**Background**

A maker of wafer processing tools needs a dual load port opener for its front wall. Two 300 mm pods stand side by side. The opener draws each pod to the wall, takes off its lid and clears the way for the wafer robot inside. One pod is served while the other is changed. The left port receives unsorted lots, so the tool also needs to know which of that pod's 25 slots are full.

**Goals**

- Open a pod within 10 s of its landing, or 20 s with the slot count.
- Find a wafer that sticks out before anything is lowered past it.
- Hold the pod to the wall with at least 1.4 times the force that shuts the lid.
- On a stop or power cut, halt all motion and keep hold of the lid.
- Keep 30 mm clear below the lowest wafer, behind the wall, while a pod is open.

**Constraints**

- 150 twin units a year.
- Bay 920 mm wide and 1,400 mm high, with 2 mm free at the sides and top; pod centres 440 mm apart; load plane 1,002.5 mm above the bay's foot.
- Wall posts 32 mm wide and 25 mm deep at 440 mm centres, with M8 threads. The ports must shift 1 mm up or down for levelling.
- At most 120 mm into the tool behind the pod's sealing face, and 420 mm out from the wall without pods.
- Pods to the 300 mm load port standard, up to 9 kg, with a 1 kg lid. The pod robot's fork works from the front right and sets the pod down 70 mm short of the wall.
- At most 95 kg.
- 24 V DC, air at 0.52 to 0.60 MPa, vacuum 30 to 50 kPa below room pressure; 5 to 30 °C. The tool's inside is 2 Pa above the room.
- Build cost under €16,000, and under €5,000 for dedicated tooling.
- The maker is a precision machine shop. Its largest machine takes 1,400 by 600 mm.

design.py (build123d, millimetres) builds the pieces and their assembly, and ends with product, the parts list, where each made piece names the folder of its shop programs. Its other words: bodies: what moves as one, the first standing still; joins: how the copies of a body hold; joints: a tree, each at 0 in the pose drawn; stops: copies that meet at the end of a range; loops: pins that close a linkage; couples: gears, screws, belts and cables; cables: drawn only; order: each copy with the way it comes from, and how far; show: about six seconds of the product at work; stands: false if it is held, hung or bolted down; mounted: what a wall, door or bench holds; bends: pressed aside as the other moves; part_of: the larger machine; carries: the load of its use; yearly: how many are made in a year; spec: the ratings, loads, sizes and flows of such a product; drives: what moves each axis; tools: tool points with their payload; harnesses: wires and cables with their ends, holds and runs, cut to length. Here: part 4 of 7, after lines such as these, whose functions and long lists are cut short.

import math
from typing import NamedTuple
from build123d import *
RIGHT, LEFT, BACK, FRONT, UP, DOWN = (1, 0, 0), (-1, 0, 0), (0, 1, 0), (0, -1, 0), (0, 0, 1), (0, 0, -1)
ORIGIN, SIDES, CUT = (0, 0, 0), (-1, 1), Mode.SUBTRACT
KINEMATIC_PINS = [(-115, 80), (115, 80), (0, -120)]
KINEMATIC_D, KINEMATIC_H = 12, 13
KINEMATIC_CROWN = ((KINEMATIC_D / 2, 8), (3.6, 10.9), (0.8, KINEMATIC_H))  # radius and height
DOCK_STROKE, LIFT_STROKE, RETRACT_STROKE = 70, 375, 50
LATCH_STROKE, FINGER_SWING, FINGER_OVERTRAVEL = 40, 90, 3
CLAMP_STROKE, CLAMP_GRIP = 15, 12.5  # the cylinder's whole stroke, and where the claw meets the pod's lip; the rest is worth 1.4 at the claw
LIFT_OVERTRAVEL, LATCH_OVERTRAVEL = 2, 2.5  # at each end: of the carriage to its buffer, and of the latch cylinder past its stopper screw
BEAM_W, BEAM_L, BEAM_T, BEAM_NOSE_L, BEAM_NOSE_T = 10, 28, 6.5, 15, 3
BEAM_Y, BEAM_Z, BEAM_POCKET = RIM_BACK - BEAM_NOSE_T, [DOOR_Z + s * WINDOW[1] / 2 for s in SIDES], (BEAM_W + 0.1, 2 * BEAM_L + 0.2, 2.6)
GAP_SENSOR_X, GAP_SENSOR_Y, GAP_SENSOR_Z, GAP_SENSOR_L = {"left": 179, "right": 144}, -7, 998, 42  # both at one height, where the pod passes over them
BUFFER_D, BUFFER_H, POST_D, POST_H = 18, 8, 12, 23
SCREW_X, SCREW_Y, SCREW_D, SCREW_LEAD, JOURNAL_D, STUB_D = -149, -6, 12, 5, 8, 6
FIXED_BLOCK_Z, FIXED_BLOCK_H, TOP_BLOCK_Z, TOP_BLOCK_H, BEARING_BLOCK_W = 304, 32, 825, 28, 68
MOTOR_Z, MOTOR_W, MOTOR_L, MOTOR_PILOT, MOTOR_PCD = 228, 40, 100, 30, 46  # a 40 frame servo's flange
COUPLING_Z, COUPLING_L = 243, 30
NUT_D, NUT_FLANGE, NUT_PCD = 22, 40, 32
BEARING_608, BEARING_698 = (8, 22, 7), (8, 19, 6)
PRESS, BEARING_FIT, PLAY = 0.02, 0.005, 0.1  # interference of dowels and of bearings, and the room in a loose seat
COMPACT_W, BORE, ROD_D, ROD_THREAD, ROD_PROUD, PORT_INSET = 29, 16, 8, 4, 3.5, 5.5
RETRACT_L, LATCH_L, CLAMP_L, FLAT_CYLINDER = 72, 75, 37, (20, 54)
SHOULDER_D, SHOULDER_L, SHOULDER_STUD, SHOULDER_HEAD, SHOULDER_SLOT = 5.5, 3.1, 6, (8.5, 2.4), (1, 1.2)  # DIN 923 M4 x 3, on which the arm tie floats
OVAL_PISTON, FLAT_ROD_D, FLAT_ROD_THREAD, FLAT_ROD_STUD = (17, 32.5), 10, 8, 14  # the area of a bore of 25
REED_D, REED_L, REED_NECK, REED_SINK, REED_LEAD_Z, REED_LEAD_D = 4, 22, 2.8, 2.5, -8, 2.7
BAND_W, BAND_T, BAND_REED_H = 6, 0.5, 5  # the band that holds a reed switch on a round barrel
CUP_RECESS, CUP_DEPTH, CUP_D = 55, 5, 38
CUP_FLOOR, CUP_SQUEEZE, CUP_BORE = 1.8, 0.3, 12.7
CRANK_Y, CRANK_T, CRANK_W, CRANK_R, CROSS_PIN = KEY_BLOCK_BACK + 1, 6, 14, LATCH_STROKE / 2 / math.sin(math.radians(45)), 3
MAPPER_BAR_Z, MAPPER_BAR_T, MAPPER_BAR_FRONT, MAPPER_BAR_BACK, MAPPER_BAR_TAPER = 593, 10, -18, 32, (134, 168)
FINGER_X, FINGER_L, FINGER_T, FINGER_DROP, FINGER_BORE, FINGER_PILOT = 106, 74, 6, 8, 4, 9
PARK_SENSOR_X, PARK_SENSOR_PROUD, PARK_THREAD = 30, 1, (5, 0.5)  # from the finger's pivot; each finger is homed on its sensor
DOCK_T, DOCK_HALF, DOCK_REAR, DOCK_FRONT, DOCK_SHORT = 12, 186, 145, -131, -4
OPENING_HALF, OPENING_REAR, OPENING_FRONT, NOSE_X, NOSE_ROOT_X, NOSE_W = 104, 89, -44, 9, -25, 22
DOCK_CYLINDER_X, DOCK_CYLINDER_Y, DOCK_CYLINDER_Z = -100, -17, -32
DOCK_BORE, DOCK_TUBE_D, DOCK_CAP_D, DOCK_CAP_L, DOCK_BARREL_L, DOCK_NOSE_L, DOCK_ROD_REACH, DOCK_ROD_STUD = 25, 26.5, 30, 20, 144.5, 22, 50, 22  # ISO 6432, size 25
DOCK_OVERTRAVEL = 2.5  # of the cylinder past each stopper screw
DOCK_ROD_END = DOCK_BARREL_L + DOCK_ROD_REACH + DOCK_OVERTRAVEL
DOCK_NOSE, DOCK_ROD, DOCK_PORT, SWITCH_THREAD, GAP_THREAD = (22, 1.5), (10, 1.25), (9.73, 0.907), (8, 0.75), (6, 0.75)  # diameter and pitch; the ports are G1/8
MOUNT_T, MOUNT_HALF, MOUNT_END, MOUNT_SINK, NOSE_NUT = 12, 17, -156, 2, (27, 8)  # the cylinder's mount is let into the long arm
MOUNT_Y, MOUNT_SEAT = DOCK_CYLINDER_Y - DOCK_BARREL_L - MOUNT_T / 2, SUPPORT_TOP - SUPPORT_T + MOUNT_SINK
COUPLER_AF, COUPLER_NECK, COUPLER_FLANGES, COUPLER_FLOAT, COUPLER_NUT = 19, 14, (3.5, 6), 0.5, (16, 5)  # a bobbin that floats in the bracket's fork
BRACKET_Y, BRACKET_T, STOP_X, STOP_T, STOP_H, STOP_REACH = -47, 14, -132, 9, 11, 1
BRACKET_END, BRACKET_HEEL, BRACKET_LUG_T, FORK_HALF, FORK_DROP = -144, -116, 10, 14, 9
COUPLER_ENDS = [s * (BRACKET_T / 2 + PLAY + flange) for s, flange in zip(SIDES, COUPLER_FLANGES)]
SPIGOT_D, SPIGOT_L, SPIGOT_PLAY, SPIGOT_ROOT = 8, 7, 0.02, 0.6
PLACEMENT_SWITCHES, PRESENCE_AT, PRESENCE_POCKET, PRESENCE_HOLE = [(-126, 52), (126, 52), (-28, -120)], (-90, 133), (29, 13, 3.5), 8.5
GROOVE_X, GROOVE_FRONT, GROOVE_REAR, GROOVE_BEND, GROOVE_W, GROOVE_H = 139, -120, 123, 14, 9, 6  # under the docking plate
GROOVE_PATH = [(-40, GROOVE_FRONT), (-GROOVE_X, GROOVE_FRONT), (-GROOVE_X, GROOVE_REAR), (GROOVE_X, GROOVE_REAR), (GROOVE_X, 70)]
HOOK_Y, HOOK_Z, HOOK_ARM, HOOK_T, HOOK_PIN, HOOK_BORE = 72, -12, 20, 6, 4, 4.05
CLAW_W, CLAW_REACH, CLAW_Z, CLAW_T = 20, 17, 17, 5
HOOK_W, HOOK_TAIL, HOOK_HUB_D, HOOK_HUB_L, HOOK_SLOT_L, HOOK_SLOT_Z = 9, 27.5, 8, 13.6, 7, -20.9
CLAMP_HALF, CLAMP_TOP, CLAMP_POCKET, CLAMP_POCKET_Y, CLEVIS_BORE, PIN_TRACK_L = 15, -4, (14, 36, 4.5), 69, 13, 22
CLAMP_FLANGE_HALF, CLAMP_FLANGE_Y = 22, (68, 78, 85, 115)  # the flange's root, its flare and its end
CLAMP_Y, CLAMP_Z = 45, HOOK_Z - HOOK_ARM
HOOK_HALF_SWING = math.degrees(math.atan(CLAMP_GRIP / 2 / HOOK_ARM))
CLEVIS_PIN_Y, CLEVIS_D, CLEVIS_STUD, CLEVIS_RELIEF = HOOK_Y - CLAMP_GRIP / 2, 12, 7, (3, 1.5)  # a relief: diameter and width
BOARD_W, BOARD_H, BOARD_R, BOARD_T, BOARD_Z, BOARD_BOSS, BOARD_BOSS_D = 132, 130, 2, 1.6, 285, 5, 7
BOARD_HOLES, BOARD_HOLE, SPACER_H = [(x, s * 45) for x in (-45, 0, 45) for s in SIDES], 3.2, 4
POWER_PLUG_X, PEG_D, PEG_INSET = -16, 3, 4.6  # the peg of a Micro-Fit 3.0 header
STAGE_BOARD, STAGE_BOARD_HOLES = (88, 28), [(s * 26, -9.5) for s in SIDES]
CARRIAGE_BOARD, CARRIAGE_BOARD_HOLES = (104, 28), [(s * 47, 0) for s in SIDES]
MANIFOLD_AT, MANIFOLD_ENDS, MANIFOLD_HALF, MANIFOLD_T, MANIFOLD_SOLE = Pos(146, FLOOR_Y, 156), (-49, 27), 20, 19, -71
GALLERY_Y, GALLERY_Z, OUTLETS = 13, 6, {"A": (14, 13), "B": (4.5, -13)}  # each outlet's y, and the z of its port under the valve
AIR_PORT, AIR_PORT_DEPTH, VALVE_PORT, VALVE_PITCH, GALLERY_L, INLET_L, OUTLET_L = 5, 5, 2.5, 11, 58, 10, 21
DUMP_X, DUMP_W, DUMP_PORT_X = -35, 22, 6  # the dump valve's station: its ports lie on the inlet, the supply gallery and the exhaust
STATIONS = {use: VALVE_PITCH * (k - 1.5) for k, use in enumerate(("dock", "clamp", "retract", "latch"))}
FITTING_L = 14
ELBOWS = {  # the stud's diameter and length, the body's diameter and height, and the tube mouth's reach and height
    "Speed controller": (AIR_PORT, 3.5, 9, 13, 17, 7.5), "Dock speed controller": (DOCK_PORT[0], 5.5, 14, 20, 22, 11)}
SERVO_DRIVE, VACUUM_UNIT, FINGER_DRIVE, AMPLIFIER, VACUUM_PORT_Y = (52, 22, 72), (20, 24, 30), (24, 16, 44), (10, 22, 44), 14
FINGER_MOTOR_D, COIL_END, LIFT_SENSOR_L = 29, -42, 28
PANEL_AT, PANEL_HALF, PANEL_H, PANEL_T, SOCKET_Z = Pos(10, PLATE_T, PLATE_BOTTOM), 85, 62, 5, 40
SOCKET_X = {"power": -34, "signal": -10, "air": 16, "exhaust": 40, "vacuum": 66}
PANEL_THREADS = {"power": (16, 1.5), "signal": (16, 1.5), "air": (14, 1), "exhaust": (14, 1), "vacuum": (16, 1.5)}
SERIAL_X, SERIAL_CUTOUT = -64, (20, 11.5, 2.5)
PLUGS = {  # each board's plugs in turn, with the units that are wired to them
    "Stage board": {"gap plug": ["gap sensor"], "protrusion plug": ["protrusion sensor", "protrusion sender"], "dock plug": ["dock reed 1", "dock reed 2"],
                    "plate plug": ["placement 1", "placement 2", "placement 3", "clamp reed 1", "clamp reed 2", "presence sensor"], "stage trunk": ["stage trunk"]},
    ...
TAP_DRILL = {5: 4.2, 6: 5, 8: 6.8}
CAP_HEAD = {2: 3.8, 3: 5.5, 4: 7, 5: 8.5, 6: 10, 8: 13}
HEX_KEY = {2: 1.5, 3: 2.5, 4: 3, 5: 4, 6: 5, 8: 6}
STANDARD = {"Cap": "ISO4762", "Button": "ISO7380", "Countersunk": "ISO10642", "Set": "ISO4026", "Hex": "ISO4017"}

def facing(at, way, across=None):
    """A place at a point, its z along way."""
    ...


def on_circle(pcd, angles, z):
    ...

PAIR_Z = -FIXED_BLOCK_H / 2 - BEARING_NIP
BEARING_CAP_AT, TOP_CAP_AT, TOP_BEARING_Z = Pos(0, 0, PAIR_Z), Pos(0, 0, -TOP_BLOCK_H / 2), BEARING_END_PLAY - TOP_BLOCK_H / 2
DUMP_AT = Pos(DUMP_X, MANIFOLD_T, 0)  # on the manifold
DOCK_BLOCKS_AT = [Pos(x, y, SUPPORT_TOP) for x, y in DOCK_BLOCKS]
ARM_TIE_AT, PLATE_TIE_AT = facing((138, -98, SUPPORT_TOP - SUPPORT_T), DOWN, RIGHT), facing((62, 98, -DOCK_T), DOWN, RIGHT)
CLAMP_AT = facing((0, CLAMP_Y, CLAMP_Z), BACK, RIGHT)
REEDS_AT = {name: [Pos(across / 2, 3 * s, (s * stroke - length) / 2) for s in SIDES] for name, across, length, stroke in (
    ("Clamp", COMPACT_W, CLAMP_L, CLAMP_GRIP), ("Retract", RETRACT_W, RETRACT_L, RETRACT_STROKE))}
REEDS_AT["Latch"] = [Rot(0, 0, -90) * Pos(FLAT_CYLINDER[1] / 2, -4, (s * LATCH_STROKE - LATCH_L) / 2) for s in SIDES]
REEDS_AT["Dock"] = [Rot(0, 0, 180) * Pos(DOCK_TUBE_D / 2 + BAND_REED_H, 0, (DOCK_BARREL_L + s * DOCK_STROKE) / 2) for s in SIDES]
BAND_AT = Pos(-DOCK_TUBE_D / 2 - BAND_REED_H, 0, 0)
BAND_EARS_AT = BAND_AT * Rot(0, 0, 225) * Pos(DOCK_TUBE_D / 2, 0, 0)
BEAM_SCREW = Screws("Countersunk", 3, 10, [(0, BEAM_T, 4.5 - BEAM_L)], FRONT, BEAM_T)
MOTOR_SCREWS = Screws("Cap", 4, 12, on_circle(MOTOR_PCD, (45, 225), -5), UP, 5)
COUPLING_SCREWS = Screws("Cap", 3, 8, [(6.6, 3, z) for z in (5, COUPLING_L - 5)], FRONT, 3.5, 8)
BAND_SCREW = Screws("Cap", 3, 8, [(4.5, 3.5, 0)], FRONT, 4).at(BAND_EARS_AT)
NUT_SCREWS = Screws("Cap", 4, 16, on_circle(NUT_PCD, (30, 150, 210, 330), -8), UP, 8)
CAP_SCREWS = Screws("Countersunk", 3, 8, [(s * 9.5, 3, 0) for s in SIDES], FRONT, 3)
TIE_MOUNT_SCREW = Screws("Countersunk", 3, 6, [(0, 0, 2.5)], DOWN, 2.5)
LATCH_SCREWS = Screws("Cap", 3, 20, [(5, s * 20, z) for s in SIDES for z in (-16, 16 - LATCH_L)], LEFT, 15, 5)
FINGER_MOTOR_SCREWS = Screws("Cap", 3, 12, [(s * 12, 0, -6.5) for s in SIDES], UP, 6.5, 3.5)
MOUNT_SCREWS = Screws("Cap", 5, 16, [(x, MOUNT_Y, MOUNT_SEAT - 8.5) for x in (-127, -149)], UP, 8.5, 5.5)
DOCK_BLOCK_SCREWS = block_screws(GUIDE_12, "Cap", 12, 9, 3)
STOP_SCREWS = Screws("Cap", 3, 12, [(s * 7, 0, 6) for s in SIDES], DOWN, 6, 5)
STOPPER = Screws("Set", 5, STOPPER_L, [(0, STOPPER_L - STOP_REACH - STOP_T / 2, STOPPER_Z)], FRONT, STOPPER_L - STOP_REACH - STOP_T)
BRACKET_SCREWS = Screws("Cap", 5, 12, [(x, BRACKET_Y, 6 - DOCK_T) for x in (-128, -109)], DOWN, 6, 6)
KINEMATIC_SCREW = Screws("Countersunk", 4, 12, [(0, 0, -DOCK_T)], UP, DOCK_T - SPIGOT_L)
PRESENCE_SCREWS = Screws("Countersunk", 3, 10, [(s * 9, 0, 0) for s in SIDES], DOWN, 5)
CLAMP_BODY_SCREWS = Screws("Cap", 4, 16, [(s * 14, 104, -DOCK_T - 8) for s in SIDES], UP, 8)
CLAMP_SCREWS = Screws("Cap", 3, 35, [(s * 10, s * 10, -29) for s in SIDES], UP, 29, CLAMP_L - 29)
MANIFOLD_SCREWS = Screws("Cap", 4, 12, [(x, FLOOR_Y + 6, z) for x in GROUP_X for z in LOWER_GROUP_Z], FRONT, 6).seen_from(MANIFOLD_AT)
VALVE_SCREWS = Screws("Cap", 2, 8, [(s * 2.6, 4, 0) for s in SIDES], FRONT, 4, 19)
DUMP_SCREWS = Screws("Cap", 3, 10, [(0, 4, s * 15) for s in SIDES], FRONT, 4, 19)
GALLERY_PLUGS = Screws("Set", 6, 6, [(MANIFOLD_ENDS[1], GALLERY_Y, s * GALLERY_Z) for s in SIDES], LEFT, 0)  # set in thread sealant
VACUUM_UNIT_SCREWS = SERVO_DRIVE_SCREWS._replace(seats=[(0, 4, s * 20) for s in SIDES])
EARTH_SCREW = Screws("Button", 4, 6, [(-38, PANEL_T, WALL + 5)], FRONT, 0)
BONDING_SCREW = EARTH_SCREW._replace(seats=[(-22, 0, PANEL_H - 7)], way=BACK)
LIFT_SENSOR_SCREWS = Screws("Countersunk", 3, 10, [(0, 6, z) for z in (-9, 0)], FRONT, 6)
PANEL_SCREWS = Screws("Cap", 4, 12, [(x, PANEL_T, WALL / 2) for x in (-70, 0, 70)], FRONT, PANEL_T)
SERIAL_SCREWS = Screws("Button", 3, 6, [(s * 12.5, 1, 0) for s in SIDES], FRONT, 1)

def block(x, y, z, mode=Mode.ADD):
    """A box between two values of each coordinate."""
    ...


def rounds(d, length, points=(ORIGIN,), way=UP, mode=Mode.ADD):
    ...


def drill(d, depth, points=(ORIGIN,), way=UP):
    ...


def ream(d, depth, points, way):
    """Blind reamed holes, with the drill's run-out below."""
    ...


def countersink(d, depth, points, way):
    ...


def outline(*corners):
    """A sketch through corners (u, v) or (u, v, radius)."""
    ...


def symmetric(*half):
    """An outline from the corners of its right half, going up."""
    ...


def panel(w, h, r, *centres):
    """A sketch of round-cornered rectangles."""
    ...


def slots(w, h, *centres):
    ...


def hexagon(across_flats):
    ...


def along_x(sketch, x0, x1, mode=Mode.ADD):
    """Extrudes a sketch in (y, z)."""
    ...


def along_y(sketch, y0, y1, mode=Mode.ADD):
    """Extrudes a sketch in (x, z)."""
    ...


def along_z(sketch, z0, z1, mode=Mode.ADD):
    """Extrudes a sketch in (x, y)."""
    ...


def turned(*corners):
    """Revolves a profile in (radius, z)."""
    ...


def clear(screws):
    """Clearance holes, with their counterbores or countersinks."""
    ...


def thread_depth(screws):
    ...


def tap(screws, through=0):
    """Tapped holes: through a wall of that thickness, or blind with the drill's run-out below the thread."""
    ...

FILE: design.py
def make_docking_plate():
    nose = DOCK_FRONT + NOSE_W
    with BuildPart() as part:
        along_z(outline((-DOCK_HALF, DOCK_REAR, 5), (-DOCK_HALF, DOCK_FRONT, 6), (NOSE_X, DOCK_FRONT, 6), (NOSE_X, nose, 6), (NOSE_ROOT_X, nose, 10),
                        (-OPENING_HALF, OPENING_FRONT, 10), (-OPENING_HALF, OPENING_REAR, 7), (OPENING_HALF, OPENING_REAR, 20), (OPENING_HALF, DOCK_SHORT, 6),
                        (DOCK_HALF, DOCK_SHORT, 5), (DOCK_HALF, DOCK_REAR, 5)), -DOCK_T, 0)
        ream(SPIGOT_D, SPIGOT_L + 0.3, [(x, y, 0) for x, y in KINEMATIC_PINS], DOWN)  # load port
        countersink(SPIGOT_D, SPIGOT_ROOT, [(x, y, 0) for x, y in KINEMATIC_PINS], DOWN)
        clear(KINEMATIC_SCREW.at(*[Pos(x, y) for x, y in KINEMATIC_PINS]))
        drill(SWITCH_THREAD[0], DOCK_T, [(x, y, 0) for x, y in PLACEMENT_SWITCHES], DOWN)  # M8 x 0.75
        along_z(panel(*PRESENCE_POCKET, PRESENCE_AT), -PRESENCE_SCREWS.grip, 0, CUT)
        drill(PRESENCE_HOLE, DOCK_T, [(*PRESENCE_AT, 0)], DOWN)
        with BuildSketch(Plane.XY.offset(-DOCK_T)) as groove:  # for the sensors' leads
            with BuildLine():
                FilletPolyline(*GROOVE_PATH, radius=GROOVE_BEND)
                offset(amount=GROOVE_W / 2)
            make_face()
        extrude(groove.sketch, GROOVE_H, dir=UP, mode=CUT)
        tap(PRESENCE_SCREWS.at(Pos(*PRESENCE_AT)), DOCK_T)
        tap(CLAMP_BODY_SCREWS, DOCK_T)
        tap(TIE_MOUNT_SCREW.at(PLATE_TIE_AT))
        clear(DOCK_BLOCK_SCREWS.at(*DOCK_BLOCKS_AT))
        clear(BRACKET_SCREWS)
    return part.part


def make_kinematic_pin():
    r, spigot = KINEMATIC_D / 2, (SPIGOT_D - SPIGOT_PLAY) / 2
    with BuildPart() as part:
        with BuildSketch(Plane.XZ):
            with BuildLine():
                Polyline(KINEMATIC_CROWN[2], (0, KINEMATIC_H), (0, -SPIGOT_L), (spigot - 0.4, -SPIGOT_L), (spigot, 0.4 - SPIGOT_L))
                FilletPolyline((spigot, 0.4 - SPIGOT_L), (spigot, 0), (r, 0), radius=SPIGOT_ROOT)
                Line((r, 0), KINEMATIC_CROWN[0])
                ThreePointArc(*KINEMATIC_CROWN)  # bears at 45 degrees in the pod's groove
            make_face()
        revolve(axis=Axis.Z)
        tap(KINEMATIC_SCREW)
    return part.part


def make_dock_bracket():
    x, z, under, faces = DOCK_CYLINDER_X, DOCK_CYLINDER_Z, -DOCK_T - BRACKET_LUG_T, (BRACKET_Y - BRACKET_T / 2, BRACKET_Y + BRACKET_T / 2)
    fork = COUPLER_NECK + 2 * COUPLER_FLOAT
    with BuildPart() as part:
        along_y(outline((BRACKET_END, -DOCK_T), (BRACKET_END, under), (BRACKET_HEEL, under, 3.5), (BRACKET_HEEL, z - FORK_DROP, 3),
                        (x + FORK_HALF, z - FORK_DROP, 3), (x + FORK_HALF, z + FORK_HALF, 3), (-OPENING_HALF, -DOCK_T)), *faces)
        along_y(slots(fork, 2 * FORK_HALF + fork, (x, z - FORK_HALF)), *faces, CUT)  # drops over the rod coupler
        tap(BRACKET_SCREWS)
    return part.part


def make_rod_coupler():
    """From the middle of its neck."""
    rear, front = COUPLER_ENDS
    with BuildPart() as part:
        rounds(COUPLER_NECK, front - rear, [(0, 0, rear)])
        along_z(hexagon(COUPLER_AF), rear, rear + COUPLER_FLANGES[0])
        along_z(hexagon(COUPLER_AF), front - COUPLER_FLANGES[1], front)
        drill(DOCK_ROD[0], front - rear, [(0, 0, rear)])  # M10 x 1.25, on the piston rod
    return part.part


def make_dock_cylinder_mount():
    x, z, w = DOCK_CYLINDER_X, DOCK_CYLINDER_Z, MOUNT_HALF
    with BuildPart() as part:
        along_y(outline((MOUNT_END, MOUNT_SEAT), (MOUNT_END, z - w, 2), (x + w, z - w, 8), (x + w, z + w, 8), (x - w + 1, z + w, 8), (x - w + 1, MOUNT_SEAT, 3.5)), MOUNT_Y - MOUNT_T / 2, MOUNT_Y + MOUNT_T / 2)
        drill(DOCK_NOSE[0] + PLAY, MOUNT_T, [(x, MOUNT_Y - MOUNT_T / 2, z)], BACK)  # ISO 6432 nose
        clear(MOUNT_SCREWS)
    return part.part


def make_dock_stop():
    with BuildPart() as part:
        along_z(panel(24, STOP_T, 2), 0, STOP_H)
        clear(STOP_SCREWS)
        tap(STOPPER, STOP_T)
    return part.part


def make_clamp_body():
    w, flange, (root, neck, flare, end) = CLAMP_HALF, CLAMP_FLANGE_HALF, CLAMP_FLANGE_Y
    with BuildPart() as part:
        block((-w, w), (CLAMP_Y, OPENING_REAR - 0.5), (CLAMP_Z - w, CLAMP_TOP))
        along_z(symmetric((w, root), (w, neck, 6.5), (flange, flare, 3), (flange, end, 3)), -DOCK_T - CLAMP_BODY_SCREWS.grip, -DOCK_T)
        along_z(panel(*CLAMP_POCKET, (0, CLAMP_POCKET_Y)), CLAMP_Z - w, 0, CUT)
        drill(CLEVIS_BORE, CLEVIS_D, [(0, CLAMP_Y, CLAMP_Z)], BACK)
        drill(HOOK_PIN - PRESS, 2 * w, [(-w, HOOK_Y, HOOK_Z)], RIGHT)
        along_x(slots(PIN_TRACK_L, HOOK_PIN + PLAY, (CLEVIS_PIN_Y + CLAMP_STROKE / 2, CLAMP_Z)), -w, w, CUT)  # the clevis pin's track keeps side load off the piston rod
        clear(CLAMP_BODY_SCREWS)
        tap(CLAMP_SCREWS.at(CLAMP_AT))
    return part.part


def make_clamp_hook():
    """Drawn about its pivot as it stands when it grips the pod's front retaining feature."""
    lever, half = Rot(0, 0, HOOK_HALF_SWING), HOOK_W / 2
    knee = -half * math.tan(math.radians(HOOK_HALF_SWING / 2))
    tail = [(*tuple((lever * Pos(s * half, -HOOK_TAIL)).position)[:2], 4) for s in SIDES]
    claw = [(half, CLAW_Z + CLAW_T, 4), (5 - CLAW_REACH, CLAW_Z + CLAW_T, 2), (-CLAW_REACH, CLAW_Z + 2, 0.5), (3 - CLAW_REACH, CLAW_Z, 2)]
    with BuildPart() as part:
        along_x(outline((-half, knee, 6), *tail, (half, -knee, half), *claw, (-half, CLAW_Z, 3.2)), -HOOK_T / 2, HOOK_T / 2)
        along_x(outline((half, CLAW_Z), *claw), -CLAW_W / 2, CLAW_W / 2)
        rounds(HOOK_HUB_D, HOOK_HUB_L, [(-HOOK_HUB_L / 2, 0, 0)], RIGHT)
        along_x(lever * slots(HOOK_PIN + PLAY, HOOK_SLOT_L, (0, HOOK_SLOT_Z)), -HOOK_T / 2, HOOK_T / 2, CUT)
        drill(HOOK_BORE, HOOK_HUB_L, [(-HOOK_HUB_L / 2, 0, 0)], RIGHT)
    return part.part


def make_clamp_clevis():
    r, stud, pin, (neck, wide) = CLEVIS_D / 2, ROD_THREAD / 2, CLEVIS_PIN_Y - CLAMP_Y - ROD_PROUD, CLEVIS_RELIEF
    with BuildPart() as part:
        turned((0, -CLEVIS_STUD), (stud - 0.5, -CLEVIS_STUD), (stud, 0.5 - CLEVIS_STUD), (stud, -wide), (neck / 2, -wide), (neck / 2, 0), (r, 0), (r, pin + 3.5), (r - 1, pin + 4.5), (0, pin + 4.5))  # M4 stud
        block((-r, r), (-HOOK_T / 2 - 0.2, HOOK_T / 2 + 0.2), (pin - 10, pin + 4.5), CUT)
        drill(HOOK_PIN - PRESS, CLEVIS_D, [(0, -r, pin)], BACK)
    return part.part


# ---- Controls
def bare_board(size, holes, *pegs):
    with BuildPart() as part:
        along_z(panel(*size, BOARD_R), 0, BOARD_T)
        drill(BOARD_HOLE, BOARD_T, [(x, y, 0) for x, y in holes])
        for x, y in pegs:
            drill(PEG_D, BOARD_T, [(x, y, 0)])
    return part.part


def make_controller_board():
    return bare_board((BOARD_W, BOARD_H), BOARD_HOLES, (POWER_PLUG_X, BOARD_H / 2 - PEG_INSET))


def make_stage_board():
    return bare_board(STAGE_BOARD, STAGE_BOARD_HOLES)


def make_carriage_board():
    return bare_board(CARRIAGE_BOARD, CARRIAGE_BOARD_HOLES)


def make_valve_manifold():
    """The inlet reaches the supply gallery only through the dump valve; the exhaust gallery, below it, runs right through."""
    h, stations, (left, right) = MANIFOLD_HALF, STATIONS.values(), MANIFOLD_ENDS
    outlet, inlet = ((left, GALLERY_Y, s * GALLERY_Z) for s in SIDES)
    with BuildPart() as part:
        block(MANIFOLD_ENDS, (0, MANIFOLD_T), (-h, h))
        along_y(outline((left, MANIFOLD_SOLE, 3), (right, MANIFOLD_SOLE, 3), (right, 0), (left, 0)), 0, MANIFOLD_SCREWS.grip)
        drill(TAP_DRILL[GALLERY_PLUGS.d], GALLERY_L, GALLERY_PLUGS.seats, LEFT)
        tap(GALLERY_PLUGS)
        drill(TAP_DRILL[AIR_PORT], INLET_L, [inlet], RIGHT)
        drill(TAP_DRILL[AIR_PORT], OUTLET_L, [outlet], RIGHT)
        drill(AIR_PORT, AIR_PORT_DEPTH, [inlet, outlet], RIGHT)  # M5
        drill(VALVE_PORT, MANIFOLD_T, [(DUMP_X + s * DUMP_PORT_X, GALLERY_Y, GALLERY_Z) for s in SIDES] + [(DUMP_X, GALLERY_Y, -GALLERY_Z)], BACK)
        tap(DUMP_SCREWS.at(DUMP_AT))
        drill(VALVE_PORT, MANIFOLD_T, [(x, GALLERY_Y, s * GALLERY_Z) for s in SIDES for x in stations], BACK)
        for y, z in OUTLETS.values():
            mouths = [(x, y, h) for x in stations]
            drill(TAP_DRILL[AIR_PORT], h - z + 1.5, mouths, DOWN)
            drill(AIR_PORT, AIR_PORT_DEPTH, mouths, DOWN)  # M5
            drill(VALVE_PORT, MANIFOLD_T, [(x, y, z) for x in stations], BACK)
        tap(VALVE_SCREWS.at(*[Pos(x, MANIFOLD_T, 0) for x in stations]))
        clear(MANIFOLD_SCREWS)
    return part.part


def make_service_panel():
    with BuildPart() as part:
        along_y(panel(2 * PANEL_HALF, PANEL_H, 2, (0, PANEL_H / 2)), 0, PANEL_T)
        for use, (d, _) in PANEL_THREADS.items():
            drill(d, PANEL_T, [(SOCKET_X[use], 0, SOCKET_Z)], BACK)
        along_y(panel(*SERIAL_CUTOUT, (SERIAL_X, SOCKET_Z)), 0, PANEL_T, CUT)  # D-sub 9
        tap(SERIAL_SCREWS.at(Pos(SERIAL_X, PANEL_T, SOCKET_Z)), PANEL_T)
        tap(EARTH_SCREW, PANEL_T)
        tap(BONDING_SCREW, PANEL_T)
        clear(PANEL_SCREWS)
    return part.part


# ---- Bought parts
def make_screw(kind, d, length):
    r, tip = d / 2, min(0.12 * d, 0.6)
    shank = [(0, -length), (r - tip, -length), (r, tip - length)]
    with BuildPart() as part:
        if kind == "Cap":
            turned(*shank, (r, 0), (CAP_HEAD[d] / 2, 0), (CAP_HEAD[d] / 2, 0.9 * d), (CAP_HEAD[d] / 2 - 0.08 * d, d), (0, d))
            along_z(hexagon(HEX_KEY[d]), 0.45 * d, d, CUT)
        elif kind == "Button":
            turned(*shank, (r, 0), (0.95 * d, 0), (0.95 * d, 0.08 * d), (0.86 * d, 0.22 * d), (0.4 * d, 0.55 * d), (0, 0.55 * d))
            along_z(hexagon(0.65 * d), 0.2 * d, d, CUT)
        elif kind == "Countersunk":
            turned(*shank, (r, -0.62 * d), (1.12 * d, 0), (0, 0))
            along_z(hexagon(0.65 * d), -0.44 * d, 0, CUT)
        elif kind == "Hex":
            turned(*shank, (r, 0), (0, 0))
            along_z(hexagon(CAP_HEAD[d]), 0, 2 * d / 3)
        else:
            turned(*shank, (r, 0), (0, 0))
            along_z(hexagon(r), -0.52 * d, 0, CUT)
    return part.part


def make_shoulder_screw():
    r, shoulder, (head, height), (slot, depth) = ROD_THREAD / 2, SHOULDER_D / 2, SHOULDER_HEAD, SHOULDER_SLOT
    top = SHOULDER_L + height
    with BuildPart() as part:
        turned((0, -SHOULDER_STUD), (r, -SHOULDER_STUD, 0.5), (r, 0), (shoulder, 0), (shoulder, SHOULDER_L), (head / 2, SHOULDER_L), (head / 2, top, 0.5), (0, top))
        block((-head, head), (-slot / 2, slot / 2), (top - depth, top), CUT)
    return part.part


def make_nut(d, across_flats, height):
    with BuildPart() as part:
        along_z(hexagon(across_flats), 0, height)
        drill(d, height)
    return part.part


def make_dowel(d, length):
    with BuildPart() as part:
        rounds(d, length)
        chamfer(part.edges().filter_by(GeomType.CIRCLE), 0.1 * d)
    return part.part


def make_spring_pin():
    with BuildPart() as part:
        rounds(CROSS_PIN, CRANK_W)
        drill(0.6 * CROSS_PIN, CRANK_W)
        block((0, CROSS_PIN), (-0.1, 0.1), (0, CRANK_W), CUT)
    return part.part


def make_bearing_ring(bearing, outer):
    bore, outside, width = bearing
    split = bore + 0.32 * (outside - bore)
    with BuildPart() as part:
        rounds(outside if outer else split, width)
        drill(split + 0.6 if outer else bore, width)
    return part.part


def rail_section(guide, play=0):
    w, h = guide["w"] / 2 + play, guide["h"]
    return symmetric((w, 0), (w, h - 4 + play), (w - 1, h - 3.2 + play), (w - 1, h - 2.4 - play), (w, h - 1.6 - play), (w, h + play))


def make_rail(guide, length, screws):
    with BuildPart() as part:
        along_y(rail_section(guide), -length / 2, length / 2)
        clear(screws)
    return part.part


def make_guide_block(guide, screws):
    w, half = guide["block_w"] / 2, guide["block_l"] / 2
    with BuildPart() as part:
        block((-w, w), (6 - half, half - 6), (guide["under"], guide["top"]))
        block((0.3 - w, w - 0.3), (-half, half), (guide["under"], guide["top"] - 0.5))  # end caps and wipers
        along_y(rail_section(guide, 0.03), -half, half, CUT)
        drill(screws.d, thread_depth(screws), screws.mouths(), screws.way)
    return part.part


def make_lift_buffer():
    with BuildPart() as part:
        rounds(BUFFER_D, BUFFER_H)
        drill(POST_D + PLAY, BUFFER_H)
    return part.part


def make_ball_screw():
    """From the middle of the fixed bearing block."""
    r, j, stub = SCREW_D / 2, (JOURNAL_D + BEARING_FIT) / 2, STUB_D / 2
    low, high, end = PAIR_Z + 2 * BEARING_608[2], TOP_BLOCK_Z + TOP_BEARING_Z - FIXED_BLOCK_Z, COUPLING_Z + COUPLING_L - 11 - FIXED_BLOCK_Z
    with BuildPart() as part:
        turned((0, end), (stub, end), (stub, PAIR_Z - 10), (JOURNAL_D / 2, PAIR_Z - 10), (JOURNAL_D / 2, PAIR_Z + 0.5), (3.3, PAIR_Z + 0.5), (3.3, PAIR_Z + 1.5), (j, PAIR_Z + 1.5),
               (j, low), (r, low), (r, high), (j, high), (j, high + 10), (0, high + 10))
    return part.part


def make_ball_nut():
    with BuildPart() as part:
        rounds(NUT_FLANGE, 8, way=DOWN)
        block((-NUT_FLANGE, NUT_FLANGE), (-14, 14), (-8, 0), Mode.INTERSECT)
        rounds(NUT_D, 30)
        rounds(5, 8, [(1 - NUT_FLANGE / 2, 0, -4)], LEFT)  # grease nipple
        drill(SCREW_D + 0.1, 38, [(0, 0, -8)])
        clear(NUT_SCREWS)
    return part.part


def make_bearing_lock_nut():
    with BuildPart() as part:
        rounds(11.5, 1.5, way=DOWN)
        along_z(panel(14, 14, 3), -8, -1.5)
        drill(JOURNAL_D, 8, way=DOWN)
    return part.part


def make_shaft_coupling():
    with BuildPart() as part:
        turned((4, 0), (10, 0), (10, 11), (8, 11), (8, 19), (10, 19), (10, COUPLING_L), (STUB_D / 2, COUPLING_L), (STUB_D / 2, 15), (4, 15))
        for z in (0, COUPLING_L - 11):
            block((0, 11), (-0.5, 0.5), (z, z + 11), CUT)
        clear(COUPLING_SCREWS)
        tap(COUPLING_SCREWS, 10)
    return part.part


def make_lift_motor():
    with BuildPart() as part:
        along_z(panel(MOTOR_W, MOTOR_W, 2), -MOTOR_L, 0)
        drill(11, MOTOR_L, on_circle(MOTOR_PCD + 3, (45, 135, 225, 315), -MOTOR_SCREWS.grip), DOWN)
        rounds(MOTOR_PILOT - 0.02, 2.5)
        drill(8.1, 22.5, [(0, 0, -20)])
        clear(MOTOR_SCREWS)
    return part.part


def make_lift_motor_shaft():
    with BuildPart() as part:
        rounds(8, 45, [(0, 0, -20)])
    return part.part


def cylinder_ports(height, length):
    return [(0, height / 2, z) for z in (-PORT_INSET, PORT_INSET - length)]


def reed_section():
    with BuildSketch() as sketch:
        with Locations((-REED_SINK, 0)):
            Circle(REED_D / 2)
            Rectangle(REED_SINK, REED_NECK, align=(Align.MIN, Align.CENTER))
    return sketch.sketch


def reed_grooves(places, length):
    for place in places:
        along_z(Pos(0, 0, -place.position.Z) * place * reed_section(), -length, 0, CUT)


def make_reed_switch():
    """For a round 4 mm groove; the lead leaves its face at x = 0."""
    with BuildPart() as part:
        along_z(reed_section(), -REED_L / 2, REED_L / 2)
    return part.part


def make_band_reed_switch():
    band = (-BAND_W / 2, BAND_W / 2)
    axis = [(BAND_AT.position.X, 0, band[0])]
    with BuildPart() as part:
        block((-BAND_REED_H, 0), (-3, 3), (-REED_L / 2, REED_L / 2))
        rounds(DOCK_TUBE_D + 2 * BAND_T, BAND_W, axis)
        with Locations(BAND_EARS_AT):
            block((-1, 8), (-5.5, 3.5), band)
            block((-2, 9), (-0.5, 0.5), band, CUT)
        drill(DOCK_TUBE_D, BAND_W, axis)
        clear(BAND_SCREW)
        tap(BAND_SCREW, 5)
    return part.part


def make_compact_cylinder(bore, width, length, screws, reeds, threaded=False):
    """Its rod leaves the face at z = 0 upward; the M5 ports look along y."""
    with BuildPart() as part:
        along_z(panel(width, width, 1.5), -length, 0)
        drill(bore, length - 8, [(0, 0, 4 - length)])
        drill(ROD_D + 0.06, 4, way=DOWN)
        drill(bore + 1, 1.5, [(0, 0, -length)])  # end plug
        drill(5, 4.5, cylinder_ports(width, length), FRONT)
        drill(2, width / 2, cylinder_ports(width, length), FRONT)
        (tap if threaded else clear)(screws)
        reed_grooves(reeds, length)
    return part.part


def make_compact_piston(bore, length, stroke):
    """Drawn retracted."""
    low, high, r = 4 - length, -4 - stroke, bore / 2 - 0.03
    with BuildPart() as part:
        turned((0, low), (5.5, low), (5.5, low + 3), (r, low + 3), (r, high - 3), (5.5, high - 3), (5.5, high), (ROD_D / 2, high), (ROD_D / 2, ROD_PROUD), (0, ROD_PROUD))
        drill(ROD_THREAD, 10, [(0, 0, ROD_PROUD)], DOWN)
    return part.part


def make_flat_cylinder():
    """Its rod leaves the face at z = 0 upward; the M5 ports look along y."""
    ports = cylinder_ports(FLAT_CYLINDER[1], LATCH_L)
    with BuildPart() as part:
        along_z(panel(*FLAT_CYLINDER, 1.5), -LATCH_L, 0)
        along_z(slots(*OVAL_PISTON), 4 - LATCH_L, -4, CUT)
        drill(FLAT_ROD_D + 0.06, 4, way=DOWN)
        drill(5, 4.5, ports, FRONT)
        drill(2, FLAT_CYLINDER[1] / 2, ports, FRONT)
        clear(LATCH_SCREWS)
        reed_grooves(REEDS_AT["Latch"], LATCH_L)
    return part.part


def make_flat_piston():
    """Drawn retracted."""
    low, high = 4 - LATCH_L, -4 - LATCH_STROKE - 2 * LATCH_OVERTRAVEL
    with BuildPart() as part:
        along_z(slots(*(side - 0.06 for side in OVAL_PISTON)), low + 3, high - 3)
        turned((0, low), (6.5, low), (6.5, high), (FLAT_ROD_D / 2, high), (FLAT_ROD_D / 2, ROD_PROUD), (0, ROD_PROUD))
        rounds(FLAT_ROD_THREAD, FLAT_ROD_STUD, [(0, 0, ROD_PROUD)])
    return part.part


DOCK_PORTS, DOCK_PORT_DEPTH = [(0, DOCK_CAP_D / 2 - 2, z) for z in (8, DOCK_BARREL_L - 8)], 6.5


def make_dock_cylinder():
    """From its plain rear end."""
    end, cap, cap_l, tube, nose, bore, gland = DOCK_BARREL_L, DOCK_CAP_D / 2, DOCK_CAP_L, DOCK_TUBE_D / 2, DOCK_NOSE[0] / 2, DOCK_BORE / 2, DOCK_ROD[0] / 2 + 0.03
    with BuildPart() as part:
        turned((0, 0), (cap, 0), (cap, cap_l), (tube, cap_l), (tube, end - cap_l), (cap, end - cap_l), (cap, end), (nose, end), (nose, end + DOCK_NOSE_L),
               (gland, end + DOCK_NOSE_L), (gland, end - cap_l), (bore, end - cap_l), (bore, cap_l), (0, cap_l))
        drill(15, 3, DOCK_PORTS, BACK)
        drill(DOCK_PORT[0], DOCK_PORT_DEPTH, DOCK_PORTS, FRONT)
        drill(2, end - 16, [(0, 7, 8)])
    return part.part


def make_dock_piston():
    low, high = DOCK_CAP_L + DOCK_OVERTRAVEL, DOCK_BARREL_L - DOCK_CAP_L - DOCK_OVERTRAVEL - DOCK_STROKE
    r, rod = DOCK_BORE / 2 - 0.03, DOCK_ROD[0] / 2
    with BuildPart() as part:
        turned((0, low), (r, low), (r, high), (rod, high), (rod, DOCK_ROD_END), (0, DOCK_ROD_END))
    return part.part


def make_finger_motor():
    with BuildPart() as part:
        rounds(FINGER_MOTOR_D, 17)
        rounds(FINGER_PILOT - 0.04, 3, way=DOWN)
        drill(4.04, 15, [(0, 0, -3)])
        tap(FINGER_MOTOR_SCREWS)
    return part.part


def make_finger_motor_shaft():
    end = -MAPPER_BAR_T - FINGER_DROP
    with BuildPart() as part:
        rounds(3.98, 12 - end, [(0, 0, end)])
        block((-2, -1.5), (-2, 2), (end, end + 9), CUT)
    return part.part


def make_speed_controller(stud, stud_l, body, top, reach, height):
    """An elbow on a threaded stud; the tube leaves along x."""
    with BuildPart() as part:
        turned((0, -stud_l), (stud / 2, -stud_l), (stud / 2, 0), (body / 2, 0), (body / 2, top), (2, top), (2, top + 4), (3.5, top + 4), (3.5, top + 8), (0, top + 8))
        rounds(8, reach, [(0, 0, height)], RIGHT)
        drill(2, stud_l + height + 1, [(0, 0, -stud_l)])
        drill(2.5, reach, [(0, 0, height)], RIGHT)
        drill(4, 10, [(reach, 0, height)], LEFT)
    return part.part


def make_straight_fitting(tube):
    with BuildPart() as part:
        turned((1.25, -3.5), (2.5, -3.5), (2.5, 0), (tube / 2 + 2, 0), (tube / 2 + 2, FITTING_L), (tube / 2, FITTING_L), (tube / 2, 3), (1.25, 3))
    return part.part


def make_branch_fitting():
    """Two 4 mm tubes side by side on one M5 stud."""
    with BuildPart() as part:
        turned((0, -3.5), (2.5, -3.5), (2.5, 0), (4, 0), (4, 4), (0, 4))
        along_z(slots(17, 8), 4, 20)
        drill(2.5, 12, [(0, 0, -3.5)])
        drill(2.5, 9, [(-4.5, 0, 8)], RIGHT)
        drill(4, 14, [(s * 4.5, 0, 20) for s in SIDES], DOWN)
    return part.part


def make_tie_mount():
    with BuildPart() as part:
        along_z(panel(10, 15, 1), 0, 5)
        block((-5, 5), (-4, 4), (TIE_MOUNT_SCREW.grip, 4), CUT)
        drill(7, 3, TIE_MOUNT_SCREW.seats)
        clear(TIE_MOUNT_SCREW)
    return part.part


def make_bulkhead_union(tube):
    with BuildPart() as part:
        rounds(tube + 8, 26, [(0, 0, -12)])
        along_z(hexagon(tube + 11), 0, 4)
        drill(6, 26, [(0, 0, -12)])
        drill(tube, 14)
    return part.part


def make_round_socket():
    with BuildPart() as part:
        rounds(16, 10, way=DOWN)
        along_z(hexagon(19), 0, 4)
        rounds(12, 15)  # M12 x 1
        drill(9, 9, [(0, 0, 15)], DOWN)
    return part.part


def make_serial_socket():
    with BuildPart() as part:
        along_y(panel(31, 12.5, 1), 0, 1)
        along_y(outline((-8.5, 4, 2), (-7, -4, 2), (7, -4, 2), (8.5, 4, 2)), 1, 7)
        along_y(panel(19, 10.5, 2.5), -8, 0)
        clear(SERIAL_SCREWS)
    return part.part


def make_solenoid_valve():
    with BuildPart() as part:
        block((-5.2, 5.2), (0, 18), (-MANIFOLD_HALF, MANIFOLD_HALF))
        block((-5.2, 5.2), (1, 20), (COIL_END, -MANIFOLD_HALF))
        clear(VALVE_SCREWS)
    return part.part


def make_dump_valve():
    with BuildPart() as part:
        block((-DUMP_W / 2, DUMP_W / 2), (0, 21), (-MANIFOLD_HALF, MANIFOLD_HALF))
        block((-DUMP_W / 2, DUMP_W / 2), (1, 20), (COIL_END, -MANIFOLD_HALF))  # coil and pressure switch
        clear(DUMP_SCREWS)
    return part.part


def make_flanged_unit(sizes, screws, *tubes):
    """A boxed unit on a foot with an ear above and below; tubes: (diameter, mouth, way in) of its push-in ports."""
    w, depth, h = sizes
    with BuildPart() as part:
        along_y(panel(w, h + 18, 2), 0, screws.grip)
        along_y(panel(w, h, 1), screws.grip, depth)
        clear(screws)
        for d, mouth, way in tubes:
            drill(d, 10, [mouth], way)
    return part.part


VACUUM_INLET = (6, (-VACUUM_UNIT[0] / 2, VACUUM_PORT_Y, -8), RIGHT)
VACUUM_BOTTOM, VACUUM_TOP = ((4, (0, VACUUM_PORT_Y, s * VACUUM_UNIT[2] / 2), (0, 0, -s)) for s in SIDES)


def make_vacuum_switch():
    face = VACUUM_UNIT[1]
    with BuildPart() as part:
        add(make_flanged_unit(VACUUM_UNIT, VACUUM_UNIT_SCREWS, VACUUM_BOTTOM, VACUUM_TOP))
        along_y(panel(16, 11, 1, (0, 5)), face - 0.5, face, CUT)  # display
        rounds(4, 1, [(x, face, -8) for x in (-6, 0, 6)], BACK)  # keys
    return part.part


def make_board_spacer():
    with BuildPart() as part:
        rounds(6, SPACER_H)
        drill(BOARD_HOLE, SPACER_H)
    return part.part


def make_lift_sensor():
    with BuildPart() as part:
        along_y(panel(10, LIFT_SENSOR_L, 1), 0, LIFT_SENSOR_SCREWS.grip)
        clear(LIFT_SENSOR_SCREWS)
    return part.part

def make_protrusion_sensor():
    """Sender or receiver; it looks up from the end of its nose."""
    with BuildPart() as part:
        along_y(symmetric((BEAM_W / 2, -BEAM_L, BEAM_POCKET[2]), (BEAM_W / 2, 0)), 0, BEAM_T)
        block((-BEAM_W, BEAM_W), (BEAM_NOSE_T, BEAM_T), (-BEAM_NOSE_L, 0), CUT)
        clear(BEAM_SCREW)
    return part.part


def make_park_sensor():
    with BuildPart() as part:
        rounds(PARK_THREAD[0], MAPPER_BAR_T + PARK_SENSOR_PROUD, way=DOWN)
        along_z(hexagon(8), 0, 6)
    return part.part


def make_gap_sensor():
    with BuildPart() as part:
        turned((0, -7), (3, -7), (3, 5), (4, 5), (4, 8), (3.5, 8), (3.5, GAP_SENSOR_L - 10), (2.2, GAP_SENSOR_L), (0, GAP_SENSOR_L))
    return part.part


def make_presence_sensor():
    with BuildPart() as part:
        along_z(panel(28, 12, 3.5), -PRESENCE_SCREWS.grip, 0)
        clear(PRESENCE_SCREWS)
    return part.part


def make_placement_switch():
    with BuildPart() as part:
        rounds(8, DOCK_T, way=DOWN)
        along_z(hexagon(10), -DOCK_T - 4, -DOCK_T)
        drill(4.06, 10, way=DOWN)
    return part.part


def make_placement_plunger():
    with BuildPart() as part:
        turned((0, -5), (2, -5), (2, 5, 1.5), (0, 5))
    return part.part


def make_beam_head():
    with BuildPart() as part:
        rounds(3, 8, [(0, 0, -5)])
        along_z(hexagon(5), 3, 5)
    return part.part


def make_o_ring(inside, cord):  # where the pins and the keys pass the door
    with BuildPart() as part:
        Torus((inside + cord) / 2, cord / 2)
    return part.part


def make_suction_cup():
    r = CUP_D / 2
    with BuildPart() as part:
        turned((CUP_BORE / 2, -CUP_DEPTH), (13, -CUP_DEPTH), (r, 0), (r, 0.5), (r - 1.2, 0.5), (12.5, CUP_FLOOR - CUP_DEPTH), (CUP_BORE / 2, CUP_FLOOR - CUP_DEPTH))
    return part.part


# ---- Where each copy stands, what it moves with, and when it is fitted
PLACES, BODIES, JOINS, SCREWS_USED = {}, {"frame": []}, [], {}
ENDS, HOLDS = {}, {}
JOINTS, STOPS, LOOPS, COUPLES, BENDS, DRIVES, TOOLS, MATES, FLOWS = [], [], [], [], [], [], [], [], []


class Bench:
    """Steps of assembly on one zero, for one body."""

    def __init__(self, zero, body, steps=None):
        self.zero, self.body, self.steps = zero, body, [] if steps is None else steps

    def on(self, place=Pos(), body=None):
        """The same run of steps, from another zero or for another body."""
        return Bench(self.zero * place, body or self.body, self.steps)

    def aside(self, place=Pos(), body=None):
        """A sub-assembly that is built apart."""
        return Bench(self.zero * place, body or self.body)

    def point(self, *at):
        return [round(v, 3) for v in (self.zero * Pos(*at)).position]

    def way(self, way):
        return [round(v, 4) for v in (self.zero * Pos(way)).position - self.zero.position]

    def take(self, piece, *places, body=None):
        names = []
        for place in places or [Pos()]:
            PLACES.setdefault(piece, []).append(self.zero * place)
            names.append(f"{piece}-{len(PLACES[piece])}")
        BODIES.setdefault(body or self.body, []).extend(names)
        return names

    def step(self, names, side=None, travel=0):
        self.steps.append({"put": names, "from": self.way(side), "travel": travel} if side else {"put": names})
        return names

    def put(self, piece, side=None, travel=0, at=()):
        return self.step(self.take(piece, *at), side, travel)

    def mount(self, name, group, side=None, travel=0):
        self.steps.append({"group": name, "steps": group.steps})
        self.step(["@" + name], side, travel)

    def screw(self, *patterns):
        for s in patterns:
            name, out = f"{s.kind} screw M{s.d}x{s.length}", tuple(-Vector(s.way))
            SCREWS_USED[name] = {"bought": f"{STANDARD[s.kind]} M{s.d}x{s.length}", "material": "stainless steel 304", "finish": "stainless steel"}
            self.put(name, out, s.length + s.sunk + 2, [facing(seat, out) for seat in s.seats])

    def cover(self, piece, screws, travel=20):
        self.put(piece, tuple(-Vector(screws.way)), travel)
        self.screw(screws)

    def stop(self, name, place):
        """A stop block with its stopper screw, which is set under air and locked; the dock and the latch take the same one."""
        group = self.aside(place)
        group.put("Dock stop")
        screw, = group.put("Stopper screw", BACK, 20, [facing(*STOPPER.seats, BACK)])
        group.put("Stopper nut", BACK, 10, [facing(*STOPPER.mouths(), BACK, RIGHT)])
        self.on(place).mount(name, group, UP, 30)
        return screw

    def bearing(self, size, place, side, travel, turns_with):
        return self.step(self.take(f"Bearing {size} outer ring", place) + self.take(f"Bearing {size} inner ring", place, body=turns_with), side, travel)

    def end(self, name, copy, at, out, by="fitting", row=None):
        """Where a tube or lead ends."""
        ENDS[name] = {"on": copy, "by": by, "at": self.point(*at), "out": self.way(out), **({"row": self.way(row)} if row else {})}

    def fitting(self, name, tube, place):
        bench = self.on(place)
        bench.end(name, *bench.put(f"Fitting {tube}", UP, 8), (0, 0, FITTING_L), UP)

    def hose_cap(self, name, place, bundle):
        bench = self.on(place)
        cap, = bench.put("Hose cap", BACK, 20)
        bench.screw(CAP_SCREWS)
        HOLDS[name] = {"by": cap, "at": bench.point(0, -bundle / 2, 0), "along": UP}

    def tie(self, name, place, bundle):
        bench = self.on(place)
        mount, = bench.put("Tie mount", UP, 50)
        bench.screw(TIE_MOUNT_SCREW)
        HOLDS[name] = {"tie": mount, "at": bench.point(0, 0, 5 + bundle / 2), "along": bench.way(BACK)}

    def tape(self, name, copy, at, along):
        HOLDS[name] = {"by": "tape", "on": copy, "at": self.point(*at), "along": self.way(along)}

    def strap(self, name, copy, at, along):
        """A cable tie round a bar."""
        HOLDS[name] = {"tie": copy, "at": self.point(*at), "along": self.way(along)}

    def board(self, port, piece, place, screws):
        bench = self.on(place)
        if screws.grip > BOARD_T:
            bench.put("Board spacer", UP, 20, [Pos(mouth) for mouth in screws.mouths()])
        copy, = bench.put(piece, UP, 60)
        bench.screw(screws)
        ENDS.update({f"{port} {plug}": {"board": copy, "ref": f"J{k}"} for k, plug in enumerate(PLUGS[piece], 1)})

    def cylinder(self, port, name, place, ports, moves, tube_ways=(RIGHT, RIGHT), out=0, controller="Speed controller"):
        """A cylinder with its reed switches and speed controllers, as a sub-assembly, and the names of its case and piston."""
        group = self.aside(place)
        unit = group.take(f"{name} cylinder") + group.take(f"{name} piston", Pos(0, 0, out), body=moves)
        reeds = group.take(f"{name} reed switch", *REEDS_AT[name])
        group.step(unit + reeds)
        if name == "Dock":  # a round barrel has no grooves: each switch's band is screwed tight round it
            group.screw(BAND_SCREW.at(*REEDS_AT[name]))
            join("clamp", unit[0], *reeds)
        for k, (reed, at) in enumerate(zip(reeds, REEDS_AT[name]), 1):
            group.on(at).end(f"{port} {name.lower()} reed {k}", reed, (0, 0, REED_LEAD_Z), RIGHT, "lead", row=UP)
        *_, reach, height = ELBOWS[controller]
        for line, at, way in zip(OUTLETS, ports, tube_ways):
            elbow = group.on(facing(at, BACK, way))
            elbow.end(f"{port} {name.lower()} {line}", *elbow.put(controller, UP, 8), (reach, 0, height), RIGHT)
        return group, unit


def join(how, host, *copies):
    JOINS.extend([copy, host, how] for copy in copies)


def joint(name, kind, on, moves, at, axis, span=None, **more):
    JOINTS.append({"name": name, "type": kind, "on": on, "moves": moves, "at": at, "axis": axis, **({"range": span} if span else {}), **more})


def drive(name, unit, rated, peak, speed, brake=False):
    DRIVES.append({"joint": name, "by": unit, "rated": rated, "peak": peak, "speed": speed, "brake": brake})


def stops(name, span, *pairs):
    STOPS.extend({"joint": name, "at": at, "between": pair} for at, pair in zip(span, pairs))
